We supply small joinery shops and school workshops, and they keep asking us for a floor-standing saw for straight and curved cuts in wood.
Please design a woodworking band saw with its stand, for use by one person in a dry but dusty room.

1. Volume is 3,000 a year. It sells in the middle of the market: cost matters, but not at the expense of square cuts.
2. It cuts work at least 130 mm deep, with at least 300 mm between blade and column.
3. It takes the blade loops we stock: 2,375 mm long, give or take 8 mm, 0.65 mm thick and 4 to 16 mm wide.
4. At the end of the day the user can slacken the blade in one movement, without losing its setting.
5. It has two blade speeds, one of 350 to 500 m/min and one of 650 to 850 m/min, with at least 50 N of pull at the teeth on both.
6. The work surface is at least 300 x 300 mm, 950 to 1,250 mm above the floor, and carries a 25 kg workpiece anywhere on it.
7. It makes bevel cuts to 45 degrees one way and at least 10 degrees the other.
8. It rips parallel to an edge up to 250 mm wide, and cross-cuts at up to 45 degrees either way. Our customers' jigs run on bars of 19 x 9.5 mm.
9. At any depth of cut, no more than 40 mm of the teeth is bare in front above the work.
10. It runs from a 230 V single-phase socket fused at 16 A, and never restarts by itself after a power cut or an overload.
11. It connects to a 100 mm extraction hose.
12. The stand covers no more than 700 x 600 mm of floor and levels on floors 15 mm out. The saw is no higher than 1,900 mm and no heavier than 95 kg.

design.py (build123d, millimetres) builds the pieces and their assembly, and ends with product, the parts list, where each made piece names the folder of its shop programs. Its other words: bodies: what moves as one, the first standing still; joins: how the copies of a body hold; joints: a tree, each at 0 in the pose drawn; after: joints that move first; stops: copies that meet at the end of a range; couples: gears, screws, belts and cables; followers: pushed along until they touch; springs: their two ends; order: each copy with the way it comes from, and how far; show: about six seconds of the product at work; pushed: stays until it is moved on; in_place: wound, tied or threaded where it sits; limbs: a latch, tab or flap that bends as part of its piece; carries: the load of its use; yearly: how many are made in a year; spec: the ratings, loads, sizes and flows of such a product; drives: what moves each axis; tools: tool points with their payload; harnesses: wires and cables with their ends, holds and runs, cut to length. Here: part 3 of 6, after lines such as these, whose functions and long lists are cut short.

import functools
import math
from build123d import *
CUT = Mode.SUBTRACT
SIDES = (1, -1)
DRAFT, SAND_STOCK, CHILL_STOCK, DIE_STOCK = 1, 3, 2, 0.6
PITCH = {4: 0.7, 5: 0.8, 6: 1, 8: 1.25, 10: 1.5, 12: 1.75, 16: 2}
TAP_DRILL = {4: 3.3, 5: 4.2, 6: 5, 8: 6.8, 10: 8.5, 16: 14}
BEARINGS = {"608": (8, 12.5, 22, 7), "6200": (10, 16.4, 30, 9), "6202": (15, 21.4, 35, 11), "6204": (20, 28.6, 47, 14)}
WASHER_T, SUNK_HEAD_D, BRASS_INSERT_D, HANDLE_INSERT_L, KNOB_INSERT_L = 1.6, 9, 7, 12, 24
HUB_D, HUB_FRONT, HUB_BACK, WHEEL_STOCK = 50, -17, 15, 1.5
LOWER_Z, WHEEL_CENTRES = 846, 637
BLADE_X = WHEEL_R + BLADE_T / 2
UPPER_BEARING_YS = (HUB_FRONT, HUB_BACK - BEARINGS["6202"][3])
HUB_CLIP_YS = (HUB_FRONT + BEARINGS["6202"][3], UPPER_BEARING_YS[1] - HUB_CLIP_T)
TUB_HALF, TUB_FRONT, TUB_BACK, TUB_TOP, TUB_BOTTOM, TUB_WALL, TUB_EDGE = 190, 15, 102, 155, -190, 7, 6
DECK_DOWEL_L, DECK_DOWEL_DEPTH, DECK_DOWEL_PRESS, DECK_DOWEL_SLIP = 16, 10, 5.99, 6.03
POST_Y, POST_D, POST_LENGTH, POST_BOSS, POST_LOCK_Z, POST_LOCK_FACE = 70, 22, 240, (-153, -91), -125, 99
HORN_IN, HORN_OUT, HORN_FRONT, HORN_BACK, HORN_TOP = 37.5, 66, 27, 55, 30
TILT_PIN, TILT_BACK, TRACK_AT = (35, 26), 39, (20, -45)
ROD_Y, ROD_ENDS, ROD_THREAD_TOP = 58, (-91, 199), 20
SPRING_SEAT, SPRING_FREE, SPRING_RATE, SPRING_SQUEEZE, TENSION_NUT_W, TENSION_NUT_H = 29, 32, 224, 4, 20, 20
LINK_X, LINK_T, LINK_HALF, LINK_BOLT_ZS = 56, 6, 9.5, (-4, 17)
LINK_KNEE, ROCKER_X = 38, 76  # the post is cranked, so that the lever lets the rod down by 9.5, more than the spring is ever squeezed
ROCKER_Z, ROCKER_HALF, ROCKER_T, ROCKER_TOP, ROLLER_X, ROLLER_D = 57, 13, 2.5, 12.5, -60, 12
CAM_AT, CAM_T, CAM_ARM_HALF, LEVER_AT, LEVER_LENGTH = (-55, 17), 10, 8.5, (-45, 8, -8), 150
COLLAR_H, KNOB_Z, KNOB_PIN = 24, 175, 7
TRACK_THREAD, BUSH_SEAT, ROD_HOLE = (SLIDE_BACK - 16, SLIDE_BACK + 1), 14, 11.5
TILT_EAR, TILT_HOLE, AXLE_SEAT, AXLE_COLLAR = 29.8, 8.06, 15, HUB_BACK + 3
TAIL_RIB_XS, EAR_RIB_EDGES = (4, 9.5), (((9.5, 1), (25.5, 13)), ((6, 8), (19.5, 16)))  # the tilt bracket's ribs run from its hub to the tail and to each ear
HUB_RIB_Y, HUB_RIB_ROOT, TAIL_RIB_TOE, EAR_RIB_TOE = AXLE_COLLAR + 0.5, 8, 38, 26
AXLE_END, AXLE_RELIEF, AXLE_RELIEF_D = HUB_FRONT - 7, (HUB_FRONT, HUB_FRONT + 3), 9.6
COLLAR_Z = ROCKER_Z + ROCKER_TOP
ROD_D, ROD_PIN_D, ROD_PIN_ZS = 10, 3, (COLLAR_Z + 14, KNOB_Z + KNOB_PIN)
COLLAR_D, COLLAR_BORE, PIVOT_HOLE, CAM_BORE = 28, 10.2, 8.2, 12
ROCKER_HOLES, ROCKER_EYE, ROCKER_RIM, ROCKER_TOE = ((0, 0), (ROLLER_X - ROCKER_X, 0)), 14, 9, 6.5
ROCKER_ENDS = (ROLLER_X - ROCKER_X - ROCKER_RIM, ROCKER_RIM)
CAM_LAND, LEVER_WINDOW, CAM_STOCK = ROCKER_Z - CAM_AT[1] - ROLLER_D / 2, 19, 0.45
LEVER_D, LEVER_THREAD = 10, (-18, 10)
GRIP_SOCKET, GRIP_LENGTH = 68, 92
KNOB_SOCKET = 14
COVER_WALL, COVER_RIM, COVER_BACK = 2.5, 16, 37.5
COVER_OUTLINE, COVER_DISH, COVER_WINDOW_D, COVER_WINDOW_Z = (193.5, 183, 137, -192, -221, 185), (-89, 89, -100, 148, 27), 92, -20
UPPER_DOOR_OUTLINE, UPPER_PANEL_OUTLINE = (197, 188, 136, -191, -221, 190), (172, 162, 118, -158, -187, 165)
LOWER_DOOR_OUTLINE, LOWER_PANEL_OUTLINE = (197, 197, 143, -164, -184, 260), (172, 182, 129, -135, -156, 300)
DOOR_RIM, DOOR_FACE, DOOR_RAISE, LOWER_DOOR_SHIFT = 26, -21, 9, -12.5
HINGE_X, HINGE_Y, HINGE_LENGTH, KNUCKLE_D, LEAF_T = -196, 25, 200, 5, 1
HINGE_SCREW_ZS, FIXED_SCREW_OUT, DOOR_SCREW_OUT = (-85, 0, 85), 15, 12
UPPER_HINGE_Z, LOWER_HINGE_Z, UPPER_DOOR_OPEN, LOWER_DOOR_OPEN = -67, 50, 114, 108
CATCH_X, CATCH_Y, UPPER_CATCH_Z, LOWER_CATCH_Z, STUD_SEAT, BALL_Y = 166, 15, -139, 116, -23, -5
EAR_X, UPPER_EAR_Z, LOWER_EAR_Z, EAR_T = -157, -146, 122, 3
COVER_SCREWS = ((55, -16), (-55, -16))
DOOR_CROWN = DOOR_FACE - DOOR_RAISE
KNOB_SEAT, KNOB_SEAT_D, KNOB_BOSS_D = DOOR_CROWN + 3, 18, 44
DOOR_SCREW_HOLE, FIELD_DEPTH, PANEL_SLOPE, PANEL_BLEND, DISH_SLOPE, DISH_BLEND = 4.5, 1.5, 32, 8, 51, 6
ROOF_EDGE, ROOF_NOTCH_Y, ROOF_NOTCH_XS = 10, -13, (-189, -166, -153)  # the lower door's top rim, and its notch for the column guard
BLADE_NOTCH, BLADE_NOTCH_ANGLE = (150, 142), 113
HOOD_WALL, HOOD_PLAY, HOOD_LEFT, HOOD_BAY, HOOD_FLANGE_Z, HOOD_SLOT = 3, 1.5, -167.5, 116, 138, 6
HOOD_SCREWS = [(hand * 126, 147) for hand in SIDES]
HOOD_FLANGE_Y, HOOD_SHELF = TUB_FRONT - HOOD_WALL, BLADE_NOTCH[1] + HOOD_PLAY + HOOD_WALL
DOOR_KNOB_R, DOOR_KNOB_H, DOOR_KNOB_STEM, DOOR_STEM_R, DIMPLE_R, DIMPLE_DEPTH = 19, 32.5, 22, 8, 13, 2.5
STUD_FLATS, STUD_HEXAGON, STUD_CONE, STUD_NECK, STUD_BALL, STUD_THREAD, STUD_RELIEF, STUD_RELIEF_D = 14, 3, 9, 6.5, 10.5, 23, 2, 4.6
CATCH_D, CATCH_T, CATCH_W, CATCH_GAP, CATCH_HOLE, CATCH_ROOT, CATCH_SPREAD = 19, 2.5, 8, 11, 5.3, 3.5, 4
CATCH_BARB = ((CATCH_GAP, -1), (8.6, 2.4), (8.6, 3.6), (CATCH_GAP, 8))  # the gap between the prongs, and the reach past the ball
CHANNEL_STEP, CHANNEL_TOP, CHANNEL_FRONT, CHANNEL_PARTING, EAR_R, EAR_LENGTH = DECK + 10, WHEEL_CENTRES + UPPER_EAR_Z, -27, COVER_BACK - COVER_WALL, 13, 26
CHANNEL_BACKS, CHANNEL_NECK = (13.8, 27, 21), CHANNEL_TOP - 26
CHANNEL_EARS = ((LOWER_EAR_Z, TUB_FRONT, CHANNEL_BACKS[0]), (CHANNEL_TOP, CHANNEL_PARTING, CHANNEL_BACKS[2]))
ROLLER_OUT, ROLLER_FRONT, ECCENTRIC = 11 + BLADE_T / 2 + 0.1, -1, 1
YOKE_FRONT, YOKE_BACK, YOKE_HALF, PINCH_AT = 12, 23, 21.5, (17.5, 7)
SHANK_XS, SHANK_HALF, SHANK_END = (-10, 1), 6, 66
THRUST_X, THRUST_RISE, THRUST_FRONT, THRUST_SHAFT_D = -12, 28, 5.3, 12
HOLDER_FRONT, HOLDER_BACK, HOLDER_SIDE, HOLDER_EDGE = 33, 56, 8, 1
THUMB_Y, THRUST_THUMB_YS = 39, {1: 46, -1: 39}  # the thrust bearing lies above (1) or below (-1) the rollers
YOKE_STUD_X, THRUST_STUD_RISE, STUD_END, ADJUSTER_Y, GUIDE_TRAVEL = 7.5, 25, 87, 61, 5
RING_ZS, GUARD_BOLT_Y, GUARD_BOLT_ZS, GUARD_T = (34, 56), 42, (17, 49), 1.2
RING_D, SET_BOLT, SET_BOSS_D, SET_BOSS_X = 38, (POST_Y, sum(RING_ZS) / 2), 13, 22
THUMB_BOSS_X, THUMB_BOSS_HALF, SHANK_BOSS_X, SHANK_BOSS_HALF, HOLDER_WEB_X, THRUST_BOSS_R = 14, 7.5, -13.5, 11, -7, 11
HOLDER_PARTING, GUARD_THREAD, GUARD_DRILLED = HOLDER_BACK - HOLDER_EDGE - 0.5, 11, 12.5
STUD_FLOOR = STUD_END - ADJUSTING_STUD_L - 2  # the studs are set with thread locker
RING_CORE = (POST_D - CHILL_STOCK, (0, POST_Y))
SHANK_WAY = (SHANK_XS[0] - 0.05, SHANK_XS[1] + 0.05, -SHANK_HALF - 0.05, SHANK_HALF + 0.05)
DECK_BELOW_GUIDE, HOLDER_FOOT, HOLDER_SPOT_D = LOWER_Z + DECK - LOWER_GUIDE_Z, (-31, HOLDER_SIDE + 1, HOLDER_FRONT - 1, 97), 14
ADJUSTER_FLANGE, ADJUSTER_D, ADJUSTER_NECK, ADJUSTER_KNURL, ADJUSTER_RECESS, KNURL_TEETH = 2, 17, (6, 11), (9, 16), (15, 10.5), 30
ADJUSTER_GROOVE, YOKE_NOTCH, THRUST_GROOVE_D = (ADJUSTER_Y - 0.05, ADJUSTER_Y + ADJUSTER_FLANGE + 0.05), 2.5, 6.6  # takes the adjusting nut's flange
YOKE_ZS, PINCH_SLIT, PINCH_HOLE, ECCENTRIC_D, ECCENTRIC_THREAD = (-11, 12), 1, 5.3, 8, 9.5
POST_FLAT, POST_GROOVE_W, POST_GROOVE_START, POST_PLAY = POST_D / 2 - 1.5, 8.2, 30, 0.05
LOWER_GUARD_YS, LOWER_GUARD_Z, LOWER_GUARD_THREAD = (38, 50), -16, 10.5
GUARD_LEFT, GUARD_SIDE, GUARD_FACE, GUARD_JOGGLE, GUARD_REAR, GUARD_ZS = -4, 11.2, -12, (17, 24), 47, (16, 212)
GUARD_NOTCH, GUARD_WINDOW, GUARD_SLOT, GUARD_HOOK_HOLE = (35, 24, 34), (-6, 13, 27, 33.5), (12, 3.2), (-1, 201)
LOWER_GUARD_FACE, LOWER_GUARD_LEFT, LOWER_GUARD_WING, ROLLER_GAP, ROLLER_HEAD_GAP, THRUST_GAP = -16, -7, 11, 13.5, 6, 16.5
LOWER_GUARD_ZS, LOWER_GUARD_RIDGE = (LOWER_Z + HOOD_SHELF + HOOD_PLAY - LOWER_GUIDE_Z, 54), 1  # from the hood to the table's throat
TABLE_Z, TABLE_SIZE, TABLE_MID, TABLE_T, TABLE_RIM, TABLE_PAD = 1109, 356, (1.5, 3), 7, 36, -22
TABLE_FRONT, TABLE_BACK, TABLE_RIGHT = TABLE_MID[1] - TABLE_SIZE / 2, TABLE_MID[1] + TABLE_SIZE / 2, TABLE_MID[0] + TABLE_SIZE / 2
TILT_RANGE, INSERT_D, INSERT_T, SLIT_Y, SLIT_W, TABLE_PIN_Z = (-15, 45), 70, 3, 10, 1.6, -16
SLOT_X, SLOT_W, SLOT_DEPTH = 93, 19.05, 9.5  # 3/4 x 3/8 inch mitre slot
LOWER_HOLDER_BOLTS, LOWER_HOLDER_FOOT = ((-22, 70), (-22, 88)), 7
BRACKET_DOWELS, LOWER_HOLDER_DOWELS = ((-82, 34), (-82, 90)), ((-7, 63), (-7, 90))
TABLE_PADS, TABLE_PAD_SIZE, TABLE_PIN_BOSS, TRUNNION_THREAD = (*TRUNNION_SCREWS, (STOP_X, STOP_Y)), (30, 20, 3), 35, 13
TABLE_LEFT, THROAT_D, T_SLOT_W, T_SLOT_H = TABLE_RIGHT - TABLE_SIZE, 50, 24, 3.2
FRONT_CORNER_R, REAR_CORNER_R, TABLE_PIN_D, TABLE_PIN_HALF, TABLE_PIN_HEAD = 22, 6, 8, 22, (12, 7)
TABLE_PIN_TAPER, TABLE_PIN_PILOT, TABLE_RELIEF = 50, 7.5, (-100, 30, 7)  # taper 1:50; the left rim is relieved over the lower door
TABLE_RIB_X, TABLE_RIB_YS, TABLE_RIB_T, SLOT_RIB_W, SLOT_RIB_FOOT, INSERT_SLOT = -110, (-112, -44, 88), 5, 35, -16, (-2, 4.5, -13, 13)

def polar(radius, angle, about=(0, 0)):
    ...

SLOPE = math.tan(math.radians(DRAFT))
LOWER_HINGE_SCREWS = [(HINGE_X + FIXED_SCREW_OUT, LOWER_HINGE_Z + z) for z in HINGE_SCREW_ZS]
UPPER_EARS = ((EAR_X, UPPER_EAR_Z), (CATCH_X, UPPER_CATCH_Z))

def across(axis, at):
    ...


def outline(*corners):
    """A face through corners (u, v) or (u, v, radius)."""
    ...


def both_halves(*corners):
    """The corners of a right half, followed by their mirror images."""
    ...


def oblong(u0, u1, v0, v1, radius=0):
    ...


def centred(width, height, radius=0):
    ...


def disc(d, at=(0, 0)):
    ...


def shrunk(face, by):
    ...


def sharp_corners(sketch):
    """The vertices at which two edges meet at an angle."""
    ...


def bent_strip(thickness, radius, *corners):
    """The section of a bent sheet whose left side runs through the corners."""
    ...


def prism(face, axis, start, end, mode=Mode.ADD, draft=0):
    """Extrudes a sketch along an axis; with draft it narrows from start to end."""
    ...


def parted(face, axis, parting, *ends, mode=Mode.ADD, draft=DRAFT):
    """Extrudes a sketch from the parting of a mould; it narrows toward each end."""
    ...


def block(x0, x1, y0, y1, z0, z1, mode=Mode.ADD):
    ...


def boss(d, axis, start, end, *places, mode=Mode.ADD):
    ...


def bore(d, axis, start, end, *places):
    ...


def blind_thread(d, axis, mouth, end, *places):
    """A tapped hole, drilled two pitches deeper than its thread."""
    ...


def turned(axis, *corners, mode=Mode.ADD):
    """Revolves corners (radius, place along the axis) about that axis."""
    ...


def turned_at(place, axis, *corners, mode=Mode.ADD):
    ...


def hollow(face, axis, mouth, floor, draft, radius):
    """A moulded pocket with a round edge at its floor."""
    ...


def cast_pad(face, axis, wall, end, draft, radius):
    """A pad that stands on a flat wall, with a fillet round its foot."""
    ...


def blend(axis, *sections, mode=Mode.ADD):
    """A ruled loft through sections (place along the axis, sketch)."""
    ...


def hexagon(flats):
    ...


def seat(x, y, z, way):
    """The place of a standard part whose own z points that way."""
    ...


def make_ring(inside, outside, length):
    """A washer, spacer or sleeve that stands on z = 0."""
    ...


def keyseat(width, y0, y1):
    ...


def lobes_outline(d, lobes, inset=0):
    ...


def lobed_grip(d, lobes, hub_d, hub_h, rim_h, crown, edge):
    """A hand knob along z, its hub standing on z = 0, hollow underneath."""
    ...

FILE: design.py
def tilt_bracket_casting():
    """A ribbed tray with two ears, parted through its pin"""
    y, z = TILT_PIN
    front, floor, (inner, outer), (under, over) = y - 6, TILT_BACK - 3.5, TAIL_RIB_XS, EAR_RIB_EDGES
    with BuildPart() as casting:
        parted(outline(*both_halves((23.5, z - 9, 2), (23.5, z + 8), (TILT_EAR, z + 8), (TILT_EAR, z - 10), (27.5, -53, 6))), "y", y, y - 7, y + 7, draft=2)
        with BuildPart(mode=Mode.INTERSECT):
            block(-TILT_EAR, TILT_EAR, front, TILT_BACK, -54, z)
            boss(14, "x", -TILT_EAR, TILT_EAR, TILT_PIN)
        for hand in SIDES:
            hollow(outline(*[(hand * u, v, 2) for u, v in under], (hand * 24, -49, 2.5), (hand * outer, -49, 2)), "y", front, floor, 4, 1)
        hollow(oblong(-inner, inner, -49, -8, 2), "y", front, floor, 4, 1)
        hollow(outline(*both_halves(*[(u, v, 2) for u, v in over], (over[1][0], z, 2))), "y", front, y, 4, 1)
        turned("y", (0, AXLE_COLLAR - DIE_STOCK), (13, AXLE_COLLAR - DIE_STOCK), (13.6, floor, 1.5), (16, floor), (16, floor + 1), (0, floor + 1))
        # the four ribs rise to the hub as gussets, inside the back cover's window
        with BuildPart():
            for hand in SIDES:
                prism(oblong(hand * inner, hand * outer, -TAIL_RIB_TOE, 0), "y", front, HUB_RIB_Y, draft=4)
            prism(outline((front, -TAIL_RIB_TOE), (front, -HUB_RIB_ROOT), (HUB_RIB_Y, -HUB_RIB_ROOT)), "x", -outer, outer, Mode.INTERSECT)
        with BuildPart():
            for hand in SIDES:
                prism(outline(*[(hand * u, v) for u, v in (*under, *reversed(over))]), "y", front, HUB_RIB_Y, draft=4)
            turned("y", (EAR_RIB_TOE, front), (HUB_RIB_ROOT, front), (HUB_RIB_ROOT, HUB_RIB_Y), mode=Mode.INTERSECT)
        for end in (AXLE_COLLAR - DIE_STOCK, TILT_BACK):
            prism(disc(AXLE_SEAT - DIE_STOCK), "y", end, (AXLE_COLLAR - DIE_STOCK + TILT_BACK) / 2, CUT, 3)
    return casting.part


def make_tilt_bracket():
    """Hangs on the tilt pin; the blade's pull keeps its tail on the tracking screw"""
    with BuildPart() as bracket:
        add(tilt_bracket_casting())
        bore(30, "y", HUB_BACK, AXLE_COLLAR)
        bore(AXLE_SEAT, "y", AXLE_COLLAR, TILT_BACK)
        bore(TILT_HOLE, "x", -TILT_EAR, TILT_EAR, TILT_PIN)
    return bracket.part


def make_upper_axle():
    """M12, shaft seat 6202 g6, and a shank that is pressed into the tilt bracket."""
    journal, shank_r, (start, stop), neck = 7.49, AXLE_SEAT / 2 + 0.02, AXLE_RELIEF, AXLE_RELIEF_D / 2
    with BuildPart() as axle:
        turned("y", (0, AXLE_END), (neck, AXLE_END), (6, AXLE_END + 1), (6, start), (neck, start), (neck, stop), (7, stop), (journal, stop + 0.5), (journal, HUB_BACK), (10, HUB_BACK), (10, AXLE_COLLAR),
               (shank_r, AXLE_COLLAR), (shank_r, TILT_BACK - 2), (7, TILT_BACK - 0.5), (0, TILT_BACK - 0.5))
    return axle.part


def make_bearing_spacer():
    return make_ring(15.2, 20, UPPER_BEARING_YS[1] - HUB_CLIP_YS[0])


def make_tension_rod():
    with BuildPart() as rod:
        boss(ROD_D, "z", *ROD_ENDS)
        chamfer(rod.edges().filter_by(GeomType.CIRCLE), 1)
        bore(ROD_PIN_D, "x", -ROD_D, ROD_D, *[(0, z) for z in ROD_PIN_ZS])
    return rod.part


def make_tension_collar():
    """Its narrow nose lets the rocker tilt under it"""
    with BuildPart() as collar:
        turned("z", (COLLAR_BORE / 2, 0), (9, 0), (COLLAR_D / 2, 3), (COLLAR_D / 2, COLLAR_H - 1), (COLLAR_D / 2 - 1, COLLAR_H), (COLLAR_BORE / 2, COLLAR_H))
        bore(ROD_PIN_D, "x", -COLLAR_D, COLLAR_D, (0, ROD_PIN_ZS[0] - COLLAR_Z))
    return collar.part


def tension_knob_moulding():
    socket = ROD_ENDS[1] - KNOB_Z
    with BuildPart() as knob:
        lobed_grip(62, 6, 18.5, 19, 12, 6, 5)
        turned("z", (0, 0), (5.25, 0), (5.02, socket), (4.6, socket), (4.4, 34.5), (0, 34.5), mode=CUT)
    return knob.part


def make_tension_knob():
    with BuildPart() as knob:
        add(tension_knob_moulding())
        bore(ROD_PIN_D, "x", -11, 11, (0, KNOB_PIN))
    return knob.part


def make_tension_nut():
    """Square, so that the slide keeps it from turning; its lower edge is read on the scale"""
    with BuildPart() as nut:
        with BuildSketch():
            RectangleRounded(TENSION_NUT_W, TENSION_NUT_W, 1)
        extrude(amount=TENSION_NUT_H)
        bore(10, "z", 0, TENSION_NUT_H)
    return nut.part


def make_rod_bush():
    """Guides the tension rod, which keeps it captive; its head is cored from above."""
    stem = BUSH_SEAT / 2 + 0.05
    with BuildPart() as bush:
        turned("z", (5.15, -5.5), (stem - 0.5, -5.5), (stem, -4.5), (stem, 0), (10.1, 0), (9.9, 14, 0.6), (8.6, 14), (8.3, 2.2), (7, 2.2), (6.7, 14), (5.35, 14))
    return bush.part


def make_rocker_post():
    half, pivot = LINK_HALF, ROCKER_X - LINK_X
    with BuildPart() as post:
        prism(outline((-half, -19, 2), (half, -19, 2), (half, LINK_KNEE, 6), (pivot + 8, ROCKER_Z - 5, 7.5), (pivot + 8, ROCKER_Z + 8, 7.5), (pivot - 6, ROCKER_Z + 8, 8), (-half, LINK_KNEE + 10, 12)), "y", 0, LINK_T)
        bore(8.5, "y", 0, LINK_T, *[(0, z) for z in LINK_BOLT_ZS])
        bore(PIVOT_HOLE, "y", 0, LINK_T, (pivot, ROCKER_Z))
    return post.part


def rocker_section(inset):
    return outline(*both_halves((ROCKER_HALF - inset, ROCKER_TOP - inset, 2 * ROCKER_T - inset), (ROCKER_HALF - inset, -ROCKER_RIM)))


def make_rocker():
    """A channel that carries the tension rod, tapered to clear the horn; the origin lies on its pivot."""
    tip, heel = ROCKER_ENDS
    with BuildPart() as rocker:
        prism(outline((tip, ROCKER_TOP), (tip, -ROCKER_TOE, ROCKER_RIM - 0.5), (-ROCKER_X, -ROCKER_RIM), (heel, -ROCKER_RIM, ROCKER_RIM - 0.5), (heel, ROCKER_TOP)), "y", -ROCKER_HALF, ROCKER_HALF)
        prism(rocker_section(0), "x", tip, heel, Mode.INTERSECT)
        prism(rocker_section(ROCKER_T), "x", tip, heel, CUT)
        bore(PIVOT_HOLE, "y", -ROCKER_HALF, ROCKER_HALF, *ROCKER_HOLES)
        bore(ROCKER_EYE, "z", 0, ROCKER_TOP, (-ROCKER_X, 0))
    return rocker.part


def make_rocker_spacer():
    return make_ring(PIVOT_HOLE, 14, ROCKER_HALF - ROCKER_T - LINK_T / 2 - 0.1)


def make_cam_roller():
    r, half = ROLLER_D / 2, ROCKER_HALF - ROCKER_T - 0.2
    with BuildPart() as roller:
        turned("z", (PIVOT_HOLE / 2, -half), (r - 0.5, -half), (r, 0.5 - half), (r, half - 0.5), (r - 0.5, half), (PIVOT_HOLE / 2, half))
    return roller.part


def make_cam_sleeve():
    return make_ring(PIVOT_HOLE, CAM_BORE - 0.12, CAM_T)


def release_cam_casting():
    x, y, z = LEVER_AT
    nose, end, low, high = ROLLER_X - CAM_AT[0] + ROLLER_D / 2 + 0.2, x - CAM_STOCK, z - CAM_ARM_HALF, z + CAM_ARM_HALF
    with BuildPart() as casting:
        prism(outline((12, low, 8), (12, CAM_LAND + 10, 3), (nose, CAM_LAND + 10, 1), (nose, CAM_LAND, 3), (-10, CAM_LAND, 5), (-13, high, 3), (end, high), (end, low)), "y", 0.2, CAM_T - 0.2)
        prism(outline((end, 0.2), (-14, 0.2), (-14, CAM_T - 0.2), (-17, CAM_T - 0.2, 1.5), (-17, 2 * y, 1), (end, 2 * y)), "z", low, high)
        bore(CAM_BORE - 1.5, "y", 0, CAM_T)
        hollow(disc(11, (x + LEVER_WINDOW, z)), "y", 2 * y, y - 5.5, 0, 0.8)
    return casting.part


def make_release_cam():
    """The roller rests past centre, against the nose; the origin lies on the pivot, on the horn's face."""
    x, y, z = LEVER_AT
    with BuildPart() as cam:
        add(release_cam_casting())
        split(bisect_by=across("x", x))
        bore(CAM_BORE, "y", 0, CAM_T)
        bore(10, "x", x, x + LEVER_WINDOW, (y, z))
    return cam.part


def make_release_lever():
    with BuildPart() as lever:
        boss(LEVER_D, "z", LEVER_THREAD[0], LEVER_LENGTH)
        chamfer(lever.edges().filter_by(GeomType.CIRCLE), 1)
    return lever.part


def make_lever_grip():
    socket = LEVER_D / 2 - 0.2
    with BuildPart() as grip:
        turned("z", (socket, 0), (11, 0, 1), (11, 6, 2), (9, 12, 6), (12, 60, 100), (10.5, GRIP_LENGTH, 6), (0, GRIP_LENGTH), (0, GRIP_LENGTH - 5), (3.7, GRIP_LENGTH - 5, 2), (4, GRIP_SOCKET), (socket, GRIP_SOCKET))
    return grip.part


def make_tracking_knob():
    d, top = 48, 31
    with BuildPart() as knob:
        turned("z", (0, 0), (8, 0, 1), (8.5, 12, 6), (d / 2 + 0.5, 19), (d / 2 + 0.5, 25, 3), (9, top, 35), (0, top))
        prism(lobes_outline(d, 7), "z", 0, top, Mode.INTERSECT)
        bore(8, "z", 0, KNOB_SOCKET)
    return knob.part


def make_lock_knob(d, socket):
    """Seven lobes round a flat face with a dimple, hollow underneath."""
    across_lobes, skirt, top = 46, 13, 28
    with BuildPart() as knob:
        turned("z", (0, 0), (9.3, 0), (9.7, top - 5, 1), (15.5, top - 5, 3), (16.5, skirt), (across_lobes / 2 + 0.3, skirt), (across_lobes / 2 - 1, top, 6), (0, top))
        prism(lobes_outline(across_lobes + 1, 7), "z", 0, top, Mode.INTERSECT)
        with Locations((0, 0, top + 13.5)):
            Sphere(16.5, mode=CUT)
        bore(d, "z", 0, socket)
    return knob.part


# Covers, doors and guards

def shield(sizes, inset=0, flip=1):
    """Outline of a cover: round shoulders at the crown, a belly under the wheel."""
    half, crown, corner, flat, belly, belly_r = sizes
    half, crown, corner, flat, belly, belly_r = half - inset, crown - inset, corner - inset, flat + inset, belly + inset, belly_r - inset
    chord = math.sqrt(belly_r ** 2 - (belly_r - flat + belly) ** 2)
    shoulder = polar(corner, 45, (half - corner, crown - corner))
    with BuildSketch() as sketch:
        with BuildLine():
            for hand in SIDES:
                Polyline((hand * chord, flip * flat), (hand * half, flip * flat), (hand * half, flip * (crown - corner)))
                ThreePointArc((hand * half, flip * (crown - corner)), (hand * shoulder[0], flip * shoulder[1]), (hand * (half - corner), flip * crown))
            Line((corner - half, flip * crown), (half - corner, flip * crown))
            ThreePointArc((-chord, flip * flat), (0, flip * belly), (chord, flip * flat))
        make_face()
        fillet([v for v in sketch.vertices() if abs(abs(v.X) - chord) < 0.01], 20 + inset)
        fillet([v for v in sketch.vertices() if abs(abs(v.X) - half) < 0.01 and abs(v.Y - flip * flat) < 0.01], (20 if flip > 0 else 13) - inset)
    return sketch.face()


def tray(sizes, inset, rim, floor, edge, flip=1):
    """A drafted solid from the rim to the floor, with a round edge there."""
    with BuildPart() as solid:
        prism(shield(sizes, inset, flip), "y", rim, floor)
        draft(solid.faces().filter_by(lambda face: abs(face.normal_at().Y) < 0.01), Plane(origin=(0, rim, 0), z_dir=(0, floor - rim, 0)), DRAFT / 2)
        fillet(solid.faces().sort_by(Axis.Y)[-1 if floor > rim else 0].edges(), edge - inset)
    return solid.part


def cover_body(inset):
    """A tray that is dished forward round the horns, solid and inset all over."""
    with BuildPart() as body:
        add(tray(COVER_OUTLINE, inset, COVER_RIM, COVER_BACK - inset, 9))
        hollow(shrunk(oblong(*COVER_DISH), -1 - 0.35 * inset), "y", COVER_BACK + 1 - inset, HORN_FRONT - inset, DISH_SLOPE, DISH_BLEND + inset)
        fillet(body.edges(Select.NEW), DISH_BLEND + COVER_WALL - inset)
    return body.part


def make_back_cover():
    inside, leaf = COVER_BACK - COVER_WALL, HINGE_Y + KNUCKLE_D / 2
    hinge_screws = [(HINGE_X + FIXED_SCREW_OUT, UPPER_HINGE_Z + z) for z in HINGE_SCREW_ZS]
    with BuildPart() as cover:
        add(cover_body(0))
        add(cover_body(COVER_WALL), mode=CUT)
        # window for the axle
        bore(COVER_WINDOW_D, "y", COVER_RIM, COVER_BACK, (0, COVER_WINDOW_Z))
        bore(5.5, "y", COVER_RIM, COVER_BACK, *COVER_SCREWS)
        # clear of guide, hinge and column guard
        prism(oblong(138, 220, -240, UPPER_CATCH_Z - 11, 6), "y", 0, COVER_BACK, CUT)
        block(-200, -185, 0, leaf + 2, -200, UPPER_HINGE_Z + HINGE_LENGTH / 2 + 1, CUT)
        block(-200, -166, 0, leaf + 2, -200, -175, CUT)
        for place in hinge_screws:
            prism(disc(8, place), "y", inside + 1, leaf, draft=DRAFT)
            prism(disc(2.8, place), "y", leaf, COVER_BACK, CUT, DRAFT / 2)
        prism(disc(12, UPPER_EARS[1]), "y", inside + 1, CATCH_Y, draft=DRAFT / 2)
        for place in UPPER_EARS:
            prism(disc(6, place), "y", COVER_BACK, CATCH_Y, CUT, DRAFT / 2)
    return cover.part


def door_panel(panel, flip, catch_z, inset):
    """The raised panel's outline, which swells to a round boss for the knob."""
    with BuildSketch() as sketch:
        add(shield(panel, inset, flip))
        add(disc(KNOB_BOSS_D - 2 * inset, (CATCH_X, catch_z)))
        fillet(sharp_corners(sketch), PANEL_BLEND + inset)
    return sketch.face()


def door_body(sizes, panel, flip, catch_z, inset):
    """A dish with a raised panel and a sunk seat for the knob, solid and inset all over."""
    face, crown, floor = DOOR_FACE + inset, DOOR_CROWN + inset, KNOB_SEAT + inset
    with BuildPart() as body:
        add(tray(sizes, inset, DOOR_RIM, face, 4.5, flip))
        prism(door_panel(panel, flip, catch_z, 0.55 * inset - 0.6), "y", face + 1, crown, draft=PANEL_SLOPE)
        fillet(body.edges(Select.NEW), PANEL_BLEND - COVER_WALL + inset)
        fillet(body.faces().sort_by(Axis.Y)[0].edges(), PANEL_BLEND - inset)
        prism(disc(KNOB_SEAT_D + 2 * inset, (CATCH_X, catch_z)), "y", crown, floor, CUT, 5)
    return body.part


def door_shell(sizes, panel, flip, hinge_z, catch_z, stud_seat):
    """A door, drawn shut."""
    add(door_body(sizes, panel, flip, catch_z, 0))
    add(door_body(sizes, panel, flip, catch_z, COVER_WALL), mode=CUT)
    prism(disc(12.5, (CATCH_X, catch_z)), "y", KNOB_SEAT + 1, stud_seat, draft=DRAFT)
    prism(disc(6.8, (CATCH_X, catch_z)), "y", stud_seat, KNOB_SEAT, CUT, DRAFT)
    block(-200, -190, HINGE_Y - KNUCKLE_D / 2 - 0.5, DOOR_RIM, hinge_z - HINGE_LENGTH / 2 - 1, hinge_z + HINGE_LENGTH / 2 + 1, CUT)  # clear of the hinge's knuckle


def door_screws(hinge_z):
    return [(HINGE_Y - DOOR_SCREW_OUT, hinge_z + z) for z in HINGE_SCREW_ZS]


def drilled_door(moulding, hinge_z):
    with BuildPart() as door:
        add(moulding)
        bore(DOOR_SCREW_HOLE, "x", -200, -190, *door_screws(hinge_z))
    return door.part


def door_field(inset):
    return outline(*both_halves((96 - inset, -70 + inset, 4), (96 - inset, 86 - inset, 34 - inset)))


def upper_door_moulding():
    with BuildPart() as door:
        door_shell(UPPER_DOOR_OUTLINE, UPPER_PANEL_OUTLINE, 1, UPPER_HINGE_Z, UPPER_CATCH_Z, STUD_SEAT)
        # sunk field in the panel
        blend("y", (DOOR_CROWN + COVER_WALL, door_field(-1)), (DOOR_CROWN + COVER_WALL + FIELD_DEPTH, door_field(1)))
        blend("y", (DOOR_CROWN, door_field(0)), (DOOR_CROWN + FIELD_DEPTH, door_field(2)), mode=CUT)
        # the belly's rim ends at the back cover's; notches for the blade guard and the column guard
        block(-200, 200, COVER_RIM - 1, DOOR_RIM, -240, -182, CUT)
        prism(outline((210, -146), (195, -146), (187, -155), (187, -185, 10), (146, -185), (146, -200), (210, -200)), "y", DOOR_CROWN, DOOR_RIM, CUT)
        block(146, 200, DOOR_FACE + COVER_WALL, DOOR_RIM, -200, -146, CUT)
        prism(oblong(-220, -146, -220, -180, 4), "y", DOOR_CROWN, DOOR_RIM, CUT)
        prism(oblong(190, 195, 19, 21), "y", DOOR_FACE + 2, COVER_RIM, draft=DRAFT / 2)  # shuts on the back cover's rim
    return door.part


def make_upper_door():
    return drilled_door(upper_door_moulding(), UPPER_HINGE_Z)


def blade_notch(inset=0):
    """The corner that the lower door leaves to the falling blade."""
    (x, z), slant = BLADE_NOTCH, polar(60, BLADE_NOTCH_ANGLE, BLADE_NOTCH)
    notch = outline((210, z), (x, z, 6), slant, (210, slant[1]))
    return shrunk(notch, inset) if inset else notch


def lower_door_moulding():
    left, foot, right = ROOF_NOTCH_XS
    with BuildPart() as door:
        door_shell(LOWER_DOOR_OUTLINE, LOWER_PANEL_OUTLINE, -1, LOWER_HINGE_Z, LOWER_CATCH_Z, STUD_SEAT - LOWER_DOOR_SHIFT)
        # lower rim on top; notches for the blade and the column guard
        prism(outline((left - 1, DOOR_RIM), (left, ROOF_NOTCH_Y), (foot, ROOF_NOTCH_Y), (right, ROOF_EDGE), (200, ROOF_EDGE), (200, DOOR_RIM)), "z", 140, 190, CUT)
        prism(blade_notch(), "y", DOOR_CROWN, DOOR_RIM, CUT)
        prism(oblong(184, 195, 69, 71), "y", DOOR_FACE + 2, TUB_FRONT - LOWER_DOOR_SHIFT, draft=DRAFT / 2)  # shuts on the frame's rim
    return door.part


def make_lower_door():
    return drilled_door(lower_door_moulding(), LOWER_HINGE_Z)


def hood_outline(inset):
    """The top of the lower door's outline, stepped down to a shelf in its notch."""
    with BuildSketch() as sketch:
        add(shield(LOWER_DOOR_OUTLINE, inset, -1))
        add(oblong(0, LOWER_DOOR_OUTLINE[0], 0, HOOD_SHELF + 1))
        add(blade_notch(HOOD_PLAY + HOOD_WALL - inset), mode=CUT)
        add(oblong(HOOD_LEFT, LOWER_DOOR_OUTLINE[0], HOOD_FLANGE_Z, 200), mode=Mode.INTERSECT)
        fillet(ShapeList(sharp_corners(sketch)).sort_by_distance((BLADE_NOTCH[0], 200, 0))[0], HOOD_WALL + 1 - inset)
    return sketch.face()


def make_wheel_hood():
    """Shuts the wheel room from above. Its flanges lie on the frame's rim, and its back is set off behind the wheel; the origin lies on the lower wheel's axis"""
    whole, edge, (_, foot, right) = hood_outline(0), ROOF_EDGE + LOWER_DOOR_SHIFT + HOOD_PLAY, ROOF_NOTCH_XS
    front, step = DOOR_FACE + LOWER_DOOR_SHIFT, BLADE_NOTCH[0] - 6.5
    with BuildPart() as hood:
        prism((whole - hood_outline(HOOD_WALL)).face(), "y", TUB_FRONT, front, draft=DRAFT / 2)
        prism(outline((HOOD_LEFT, front), (HOOD_LEFT, edge - 19), (foot, edge - 19), (right - HOOD_PLAY, edge), (step - 0.5, edge), (step, front)), "z", HOOD_SHELF, 200, CUT)  # clear of the door's roof
        for hand in SIDES:
            prism((whole & oblong(hand * HOOD_BAY, hand * TUB_HALF, 0, 200)).face(), "y", TUB_FRONT, HOOD_FLANGE_Y, draft=DRAFT / 2)
        prism((whole & oblong(-HOOD_BAY - HOOD_WALL, HOOD_BAY + HOOD_WALL, TUB_TOP, 200)).face(), "y", TUB_FRONT, TUB_FRONT + HOOD_WALL, draft=DRAFT)
        prism(oblong(BLADE_X - HOOD_SLOT / 2, BLADE_X + HOOD_SLOT / 2, HOOD_FLANGE_Z, TUB_TOP), "y", front, HOOD_FLANGE_Y, CUT, DRAFT / 2)
        for place in HOOD_SCREWS:
            prism(disc(5.6, place), "y", HOOD_FLANGE_Y, TUB_FRONT, CUT, DRAFT)
    return hood.part

def hinge_leaf(fixed):
    """One leaf of a piano hinge, drawn shut; the pin lies along z."""
    r, half, roll = KNUCKLE_D / 2, HINGE_LENGTH / 2, 20
    boss(KNUCKLE_D, "z", -half, half)
    if fixed:
        block(0, 20, r - LEAF_T, r, -half, half)
    else:
        block(r - LEAF_T, r, -20, 0, -half, half)
    with Locations(*[(0, 0, roll * (k + 0.5) - half) for k in range(fixed, HINGE_LENGTH // roll, 2)]):
        Box(KNUCKLE_D + 1.5, KNUCKLE_D + 1.5, roll + 0.1, mode=CUT)


def make_fixed_leaf():
    with BuildPart() as leaf:
        hinge_leaf(True)
        boss(2.9, "z", -HINGE_LENGTH / 2, HINGE_LENGTH / 2)
        bore(4.2, "y", 0, KNUCKLE_D, *[(FIXED_SCREW_OUT, z) for z in HINGE_SCREW_ZS])
    return leaf.part


def make_door_leaf():
    with BuildPart() as leaf:
        hinge_leaf(False)
        bore(3, "z", -HINGE_LENGTH / 2, HINGE_LENGTH / 2)
        bore(4.2, "x", 0, KNUCKLE_D, *[(-DOOR_SCREW_OUT, z) for z in HINGE_SCREW_ZS])
    return leaf.part


def make_door_knob():
    """Moulded over its brass insert, and hollow under the head"""
    r, top, stem, socket = DOOR_KNOB_R, DOOR_KNOB_H, DOOR_KNOB_STEM, BRASS_INSERT_D / 2
    with BuildPart() as knob:
        turned("z", (0, KNOB_INSERT_L), (socket, KNOB_INSERT_L), (socket, 0), (DOOR_STEM_R, 0), (DOOR_STEM_R + 0.5, top - 3.5, 1.5),
               (r - 2.7, top - 4, 1.5), (r - 2.5, stem), (r, stem), (r - 0.2, top - 1.5, 4), (7, top), (0, top))
        with Locations((0, 0, top + DIMPLE_R - DIMPLE_DEPTH)):
            Sphere(DIMPLE_R, mode=CUT)
    return knob.part


def make_catch_stud():
    """Holds the door knob on; its ball snaps into the catch."""
    reach, neck, relief = BALL_Y - STUD_SEAT, STUD_NECK / 2, STUD_RELIEF_D / 2
    cheek = polar(STUD_BALL / 2, -45, (0, reach))
    with BuildPart() as stud:
        prism(hexagon(STUD_FLATS), "z", 0, STUD_HEXAGON)
        with BuildSketch(Plane.XZ):
            with BuildLine():
                ball = ThreePointArc(cheek, (STUD_BALL / 2, reach), (0, reach + STUD_BALL / 2))
                Polyline(ball @ 1, (0, -STUD_THREAD), (relief, -STUD_THREAD), (3, 0.7 - STUD_THREAD), (3, -STUD_RELIEF), (relief, -STUD_RELIEF), (relief, STUD_HEXAGON),
                         (STUD_FLATS / 2 - 0.5, STUD_HEXAGON), (neck, STUD_CONE), (neck, cheek[1] - cheek[0] + neck), cheek)
            make_face()
        revolve(axis=Axis.Z)
    return stud.part


def make_door_catch():
    """A moulded fork whose barbs draw the ball in; its foot lies on z = 0."""
    inner, barb = CATCH_GAP / 2, [(gap / 2, CATCH_Y - BALL_Y + reach, 0.8) for gap, reach in CATCH_BARB]
    prong = ((inner + CATCH_T, 1), *[(y + CATCH_T, z, 1) for y, z, _ in barb], *reversed(barb), (inner, CATCH_T, 1))
    with BuildPart() as catch:
        turned("z", (0, 0), (CATCH_D / 2, 0), (CATCH_D / 2, CATCH_T - 0.4, 0.5), (0, CATCH_T))
        parted(outline(*both_halves(*prong)), "x", 0, -CATCH_W / 2, CATCH_W / 2, draft=DRAFT / 2)
        bore(CATCH_HOLE, "z", 0, CATCH_T)
    return catch.part


def guard_back(inset, far):
    """The stepped back of the column guard seen from the side, closed at a far plane."""
    low, middle, high = CHANNEL_BACKS
    steps = ((low, 0), (low, CHANNEL_STEP - 0.5 + inset), (middle, CHANNEL_STEP + inset), (middle, CHANNEL_NECK - inset), (high, CHANNEL_NECK + 0.2 - inset), (high, WHEEL_CENTRES))
    return outline((far, 0), *[(y - inset, z) for y, z in steps], (far, WHEEL_CENTRES))


def guard_channel():
    prism(oblong(-BLADE_X - 6.8, 6.8 - BLADE_X, LOWER_EAR_Z - EAR_R - 1, CHANNEL_TOP + EAR_R + 1), "y", CHANNEL_PARTING, CHANNEL_FRONT, draft=DRAFT / 2)


def guard_ear(z, left=5, r=EAR_R):
    return outline((left - BLADE_X, z - r), (EAR_X + r, z - r, r - 0.5), (EAR_X + r, z + r, r - 0.5), (left - BLADE_X, z + r))


def make_column_guard():
    """A channel round the rising blade, open to the front; the origin lies on the lower wheel's axis."""
    x = -BLADE_X
    with BuildPart() as guard:
        guard_channel()
        prism(guard_back(0, CHANNEL_FRONT), "x", x - 7, x + 7, Mode.INTERSECT)
        for end, step in ((0, CHANNEL_STEP), (WHEEL_CENTRES, CHANNEL_TOP - 47)):
            prism(oblong(x - 9, x + 9, *sorted((end, step))), "y", CHANNEL_FRONT, -14, CUT, DRAFT)  # clear of the doors
        for z, face, back in CHANNEL_EARS:
            prism(guard_ear(z), "y", face, face - EAR_LENGTH, draft=DRAFT / 2)
            prism(guard_ear(z, 7, EAR_R - COVER_WALL), "y", face - EAR_LENGTH, face - EAR_T, CUT, DRAFT)
            prism(oblong(x - 9, x + 5.5, z - 2 * EAR_R + 1, z + 2 * EAR_R), "y", face, back, CUT, DRAFT)
            bore(5.5, "y", face - EAR_T, face, (EAR_X, z))
        prism(disc(10, LOWER_HINGE_SCREWS[-1]), "y", TUB_FRONT, TUB_FRONT - 5, CUT, DRAFT)  # clear of the hinge's screw
        with BuildPart(mode=CUT):
            prism(oblong(x - 4.2, x + 4.2, 0, WHEEL_CENTRES), "y", CHANNEL_FRONT, CHANNEL_PARTING, draft=DRAFT / 2)
            prism(guard_back(COVER_WALL, CHANNEL_FRONT), "x", x - 7, x + 7, Mode.INTERSECT)
    return guard.part


# Blade guides; the origin lies in the blade at the side rollers' height

def holder_side(y):
    return HOLDER_SIDE - (HOLDER_PARTING - y) * SLOPE


def holder_seat(y, z):
    return seat(holder_side(y), y, z, (*polar(1, -DRAFT), 0))


GUARD_SEATS = [holder_seat(GUARD_BOLT_Y, z) for z in GUARD_BOLT_ZS]
LOWER_GUARD_SEATS = [holder_seat(y, LOWER_GUARD_Z) for y in LOWER_GUARD_YS]


def guide_block(way, *far_corners):
    """What both holders share; way is 1 where the thrust bearing lies above the rollers, -1 where below."""
    thumb_boss = ((HOLDER_SIDE, -THUMB_BOSS_HALF, 1), (THUMB_BOSS_X, -THUMB_BOSS_HALF, 2), (THUMB_BOSS_X, THUMB_BOSS_HALF, 2), (HOLDER_SIDE, THUMB_BOSS_HALF, 1))
    corners = ((THRUST_X - THRUST_BOSS_R, SHANK_BOSS_HALF, 7.5), (SHANK_BOSS_X, SHANK_BOSS_HALF, 1.5), (SHANK_BOSS_X, -SHANK_BOSS_HALF, 2), (HOLDER_SIDE, -SHANK_BOSS_HALF, 2), *thumb_boss, *far_corners)
    with BuildPart() as body:
        parted(outline(*[(x, way * z, radius) for x, z, radius in corners]), "y", HOLDER_PARTING, HOLDER_FRONT, HOLDER_BACK)
        fillet(body.faces().filter_by(Axis.Y).edges(), HOLDER_EDGE)
    return body.part


def guide_bores(way):
    prism(oblong(*SHANK_WAY), "y", HOLDER_FRONT, HOLDER_BACK, CUT)
    bore(THRUST_SHAFT_D, "y", HOLDER_FRONT, HOLDER_BACK, (THRUST_X, way * THRUST_RISE))
    blind_thread(8, "y", HOLDER_BACK, STUD_FLOOR, (YOKE_STUD_X, 0), (0, way * THRUST_STUD_RISE))
    bore(6, "x", 0, THUMB_BOSS_X, (THUMB_Y, 0))
    bore(6, "x", THRUST_X, THRUST_X - 2 * way * THRUST_BOSS_R, (THRUST_THUMB_YS[way], way * THRUST_RISE))


def upper_holder_casting():
    """Parted near the back of its block; a slide cores the ring."""
    (low, high), r, boss_top = RING_ZS, RING_D / 2, THRUST_RISE + THRUST_BOSS_R
    with BuildSketch() as plan:
        add(disc(RING_D, (0, POST_Y)))
        add(outline((0, POST_Y - r), (0, POST_Y), polar(r, 180 - DRAFT, (0, POST_Y)), (-r - r * SLOPE, POST_Y - r, 3)))  # square toward the thrust boss
    with BuildPart() as ring:
        extrude(Plane.XY.offset(low) * plan.sketch, high - low)
        prism(oblong(-RING_D, RING_D, low, high), "y", POST_Y - r, POST_Y + RING_D, Mode.INTERSECT, DRAFT)
        fillet(ring.faces().filter_by(lambda face: abs(face.normal_at().Z) > 0.9).edges(), 1.5)
    with BuildPart() as casting:
        add(guide_block(1, (HOLDER_SIDE, high - 0.5, 2), (HOLDER_WEB_X, high - 0.5, 2), (HOLDER_WEB_X, boss_top, 2), (THRUST_X - THRUST_BOSS_R, boss_top, THRUST_BOSS_R)))
        add(ring.part)
        turned_at(SET_BOLT, "x", (0, r - 3), (SET_BOSS_D / 2 + 0.3, r - 3), (SET_BOSS_D / 2 - 0.5, SET_BOSS_X, 1.5), (0, SET_BOSS_X))
        fillet(casting.edges(Select.NEW), 1.5)
        prism(disc(*RING_CORE), "z", high, low, CUT, 1.5)
    return casting.part


def make_upper_guide_holder():
    with BuildPart() as holder:
        add(upper_holder_casting())
        guide_bores(1)
        bore(POST_D, "z", *RING_ZS, (0, POST_Y))
        bore(6, "x", 0, SET_BOSS_X, SET_BOLT)
        with Locations(*GUARD_SEATS):
            Hole(3, GUARD_THREAD)
            Hole(TAP_DRILL[6] / 2, GUARD_DRILLED)
    return holder.part


def lower_holder_casting():
    """Parted near the back of its block"""
    left, right, *ends = HOLDER_FOOT
    foot, flank = -DECK_BELOW_GUIDE - LOWER_HOLDER_FOOT - CHILL_STOCK, THRUST_X - THRUST_BOSS_R
    with BuildPart() as casting:
        parted(oblong(left, right, DECK_BELOW_GUIDE - CHILL_STOCK, -foot, 2), "y", HOLDER_PARTING, *ends)
        add(guide_block(-1, (HOLDER_SIDE, foot + 6, 2), (flank, foot + 6, 2)))
    return casting.part


def make_lower_guide_holder():
    """Stands on the lower frame's deck"""
    top = DECK_BELOW_GUIDE + LOWER_HOLDER_FOOT
    with BuildPart() as holder:
        add(lower_holder_casting())
        guide_bores(-1)
        block(*HOLDER_FOOT, DECK_BELOW_GUIDE - CHILL_STOCK, DECK_BELOW_GUIDE, CUT)
        bore(HOLDER_SPOT_D, "z", top, top + CHILL_STOCK, *LOWER_HOLDER_BOLTS)
        bore(6.6, "z", DECK_BELOW_GUIDE, top, *LOWER_HOLDER_BOLTS)
        bore(DECK_DOWEL_SLIP, "z", DECK_BELOW_GUIDE, top + CHILL_STOCK, *LOWER_HOLDER_DOWELS)
        with Locations(*LOWER_GUARD_SEATS):
            Hole(2.5, LOWER_GUARD_THREAD)
            Hole(TAP_DRILL[5] / 2, LOWER_GUARD_THREAD + 2 * PITCH[5])
    return holder.part


def roller_yoke_casting():
    """Parted through the pinch screws, with stock round the shank."""
    with BuildPart() as casting:
        parted(outline(*both_halves((YOKE_HALF, YOKE_ZS[0], 10), (YOKE_HALF, YOKE_ZS[1], 2))), "y", PINCH_AT[0], YOKE_FRONT, YOKE_BACK)
        fillet(casting.faces().filter_by(Axis.Y).edges(), HOLDER_EDGE)
        prism(shrunk(oblong(*SHANK_XS, -SHANK_HALF, SHANK_HALF), -CHILL_STOCK), "y", YOKE_BACK - 1, SHANK_END, draft=DRAFT)
        fillet(casting.edges(Select.NEW), 1.5)
    return casting.part


def make_roller_yoke():
    with BuildPart() as yoke:
        add(roller_yoke_casting())
        with BuildPart(mode=Mode.INTERSECT):
            block(-YOKE_HALF, YOKE_HALF, YOKE_FRONT, YOKE_BACK, *YOKE_ZS)
            block(*SHANK_XS, YOKE_BACK, SHANK_END, -SHANK_HALF, SHANK_HALF)
        block(SHANK_XS[1] - YOKE_NOTCH, SHANK_XS[1], *ADJUSTER_GROOVE, -SHANK_HALF, SHANK_HALF, CUT)
        bore(5, "x", -ROLLER_OUT, ROLLER_OUT, PINCH_AT)
        for hand in SIDES:
            x = hand * ROLLER_OUT
            bore(ECCENTRIC_D, "y", YOKE_FRONT, YOKE_BACK + 1, (x, -ECCENTRIC))
            block(x - PINCH_SLIT / 2, x + PINCH_SLIT / 2, YOKE_FRONT, YOKE_BACK, 0, YOKE_ZS[1], CUT)
            bore(PINCH_HOLE, "x", x, hand * YOKE_HALF, PINCH_AT)
    return yoke.part


def make_roller_eccentric():
    """Turning it sets the roller's gap; the origin lies on the roller's axis."""
    r, nose, shoulder = ECCENTRIC_D / 2 - 0.01, ROLLER_FRONT + 0.2, ROLLER_FRONT + BEARINGS["608"][3]
    with BuildPart() as pin:
        turned("y", (0, nose), (r, nose), (r, shoulder), (6, shoulder), (6, shoulder + 1), (9, shoulder + 1), (9, YOKE_FRONT), (0, YOKE_FRONT))  # shaft seat 608 g6
        boss(2 * r, "y", YOKE_FRONT, YOKE_BACK - 0.5, (0, -ECCENTRIC))
        blind_thread(5, "y", nose, ECCENTRIC_THREAD)
    return pin.part


def make_thrust_shaft():
    r, journal, nose, shoulder = THRUST_SHAFT_D / 2 - 0.03, 10.01 / 2, THRUST_FRONT + 0.3, THRUST_FRONT + BEARINGS["6200"][3]  # shaft seat 6200 k6
    (start, end), root = ADJUSTER_GROOVE, THRUST_GROOVE_D / 2
    with BuildPart() as shaft:
        turned("y", (0, nose), (4.5, nose), (journal, nose + 0.7), (journal, shoulder), (r, shoulder), (r, start), (root, start), (root, end), (r, end), (r, SHANK_END - 0.5), (r - 0.5, SHANK_END), (0, SHANK_END))
    return shaft.part


def adjusting_nut_blank():
    r, (neck_end, neck_d), (start, end), (floor, recess_d) = ADJUSTER_D / 2, ADJUSTER_NECK, ADJUSTER_KNURL, ADJUSTER_RECESS
    with BuildPart() as nut:
        turned("z", (4, 0), (r, 0), (r, ADJUSTER_FLANGE), (neck_d / 2, ADJUSTER_FLANGE), (neck_d / 2, neck_end), (7, neck_end), (r, start), (r, end), (r - 1, end + 1), (4, end + 1))
        bore(recess_d, "z", floor, end + 1)
    return nut.part


def straight_knurl(d, start, end):
    with Locations((0, 0, (start + end) / 2)), PolarLocations(d / 2 + 0.2, KNURL_TEETH):
        Box(0.7, 0.7, end - start + 2, rotation=(0, 0, 45), mode=CUT)


def make_adjusting_nut():
    with BuildPart() as nut:
        add(adjusting_nut_blank())
        straight_knurl(ADJUSTER_D, *ADJUSTER_KNURL)
    return nut.part


def make_guide_post():
    with BuildPart() as post:
        boss(POST_D - POST_PLAY, "z", 0, POST_LENGTH)
        chamfer(post.edges().filter_by(GeomType.CIRCLE), 1)
        prism(keyseat(POST_GROOVE_W, POST_GROOVE_START, POST_LENGTH + POST_GROOVE_W), "y", POST_FLAT, POST_D, CUT)  # the lock screw's flat tip squares the guide on the groove's floor
    return post.part


def make_blade_guard():
    """An angle round the falling blade, joggled onto the holder; its slots follow the blade's width."""
    (low, top), (notch, notch_low, notch_top), (reach, r) = GUARD_ZS, GUARD_NOTCH, GUARD_SLOT
    front, edge, out = GUARD_FACE - 2, GUARD_JOGGLE[0] - 1.5, GUARD_SIDE + 4
    with BuildPart() as guard:
        prism(bent_strip(GUARD_T, GUARD_T, (GUARD_LEFT, GUARD_FACE), (GUARD_SIDE, GUARD_FACE), (GUARD_SIDE, GUARD_JOGGLE[0]), *[(holder_side(y), y) for y in (GUARD_JOGGLE[1], GUARD_REAR + 1)]), "z", 0, top)
        prism(outline((front, low), (GUARD_JOGGLE[1] + 2, low), (GUARD_REAR, low - 5.5, 4), (GUARD_REAR, notch_low), (notch, notch_low, 4.5), (notch, notch_top, 4.5), (GUARD_REAR, notch_top),
                      (GUARD_REAR, RING_ZS[1] - 1, 3), (edge, RING_ZS[1] + 6, GUARD_T), (edge, top, 3), (front, top)), "x", GUARD_LEFT - 1, out, Mode.INTERSECT)
        prism(outline((out, 0), (6, 0), (6, low), (GUARD_LEFT, low, 9), (GUARD_LEFT, top - 62, 90), (0, top - 22, 40), (8, top), (out, top)), "y", front, HOLDER_BACK, Mode.INTERSECT)
        prism(oblong(*GUARD_WINDOW, 3), "x", GUARD_SIDE - 2, out, CUT)  # shows the thrust bearing
        bore(4, "x", GUARD_SIDE, out, GUARD_HOOK_HOLE)  # it hangs by this hole for plating
        for z in GUARD_BOLT_ZS:
            prism(oblong(GUARD_BOLT_Y - reach, GUARD_BOLT_Y + r, z - r, z + r, r - 0.1), "x", HOLDER_SIDE - 3, out, CUT)
    return guard.part


def make_lower_blade_guard():
    """A channel round the teeth from the hood to the table, notched for the guide's bearings and bevelled for the table's tilt"""
    (low, top), face, left, wing, gap = LOWER_GUARD_ZS, LOWER_GUARD_FACE, LOWER_GUARD_LEFT, LOWER_GUARD_WING, ROLLER_GAP
    arm_low, arm_top, arm_end, sill = LOWER_GUARD_Z - 6, LOWER_GUARD_Z + 4.5, HOLDER_PARTING + 0.5, -THRUST_RISE - THRUST_GAP
    eaves = top - (HOLDER_SIDE + 0.5 - LOWER_GUARD_RIDGE)
    reach, head = ROLLER_FRONT - GUIDE_TRAVEL - 1, ROLLER_HEAD_GAP
    window = ((reach, -gap, 2), (reach, -head, 1.5), (face + 3, -head, 2), (face + 3, head, 2), (reach, head, 1.5), (reach, gap, 2), (wing, gap, 3))
    with BuildPart() as guard:
        prism(bent_strip(GUARD_T, GUARD_T, (left, wing), (left, face), *[(holder_side(y), y) for y in (face, HOLDER_BACK)]), "z", low, top)
        with BuildPart(mode=Mode.INTERSECT):
            prism(outline((face - 2, low), (wing, low, 3), (wing, sill, 3), (HOLDER_FRONT, arm_low, 3), (arm_end, arm_low, 3), (arm_end, arm_top, 3), (HOLDER_FRONT, arm_top, 1.5), (HOLDER_FRONT - 2, -gap, 1.5),
                          *window, (wing, eaves, 3), (face - 2, eaves)), "x", 0, THUMB_BOSS_X)
            prism(outline((face - 2, low), (wing, low, 3), (wing, sill, 3), (ROLLER_FRONT, sill, 2), (ROLLER_FRONT, -gap, 2), *window, (wing, top, 3), (face - 2, top)), "x", -THUMB_BOSS_X, 0)
            prism(outline((0, eaves), (LOWER_GUARD_RIDGE + 3, eaves), (LOWER_GUARD_RIDGE, top), (0, top)), "y", face - 2, face + 1)
        with Locations(*LOWER_GUARD_SEATS):
            Cylinder(5.5 / 2, 4 * GUARD_T, mode=CUT)
    return guard.part


# Table; the origin lies on the tilt axis in the blade

@functools.cache
def table_casting():
    """Grey iron, cast face down, with stock on its face, on the pads and on the edges that carry the rails."""
    front, back, rib = TABLE_FRONT - SAND_STOCK, TABLE_BACK + SAND_STOCK, TABLE_PAD + 2
    with BuildPart() as casting:
        prism(outline((TABLE_LEFT, front, FRONT_CORNER_R), (TABLE_RIGHT, front, FRONT_CORNER_R), (TABLE_RIGHT, back, REAR_CORNER_R), (TABLE_LEFT, back, REAR_CORNER_R)), "z", SAND_STOCK, -TABLE_RIM, draft=DRAFT)
        hollow(oblong(TABLE_LEFT + 6, TABLE_RIGHT - 6, TABLE_FRONT + 8, TABLE_BACK - 8, 14), "z", -TABLE_RIM, -TABLE_T, 2, 3)
        near, far, rise = TABLE_RELIEF
        prism(outline((near - rise, -TABLE_RIM), (near, rise - TABLE_RIM, 5), (far, rise - TABLE_RIM, 5), (far + rise, -TABLE_RIM)), "x", TABLE_LEFT, TABLE_LEFT + 10, CUT)
        # pads and ribs underneath
        pin_boss = oblong(TABLE_RIGHT - TABLE_PIN_BOSS, TABLE_RIGHT - 4.5, SLIT_Y - 11, SLIT_Y + 11, 3)
        for pad, foot in (*[(Pos(place) * centred(*TABLE_PAD_SIZE), TABLE_PAD - 2) for place in TABLE_PADS], (pin_boss, -26)):
            cast_pad(pad, "z", -TABLE_T, foot, 2, 3)
        section = lambda half, foot: outline(*both_halves((half + 4, 1 - TABLE_T), (half + 4, -TABLE_T), (half + 0.5, -TABLE_T, 3), (half, foot, 2)))
        for y in TABLE_RIB_YS:
            prism(Pos(y, 0) * section(TABLE_RIB_T / 2, rib), "x", TABLE_LEFT + 3, TABLE_RIGHT - 3)
        for x, half, foot in ((TABLE_RIB_X, TABLE_RIB_T / 2, rib + 1), (SLOT_X, SLOT_RIB_W / 2, SLOT_RIB_FOOT)):
            prism(Pos(x, 0) * section(half, foot), "y", TABLE_FRONT + 3, TABLE_BACK - 3)
    return casting.part
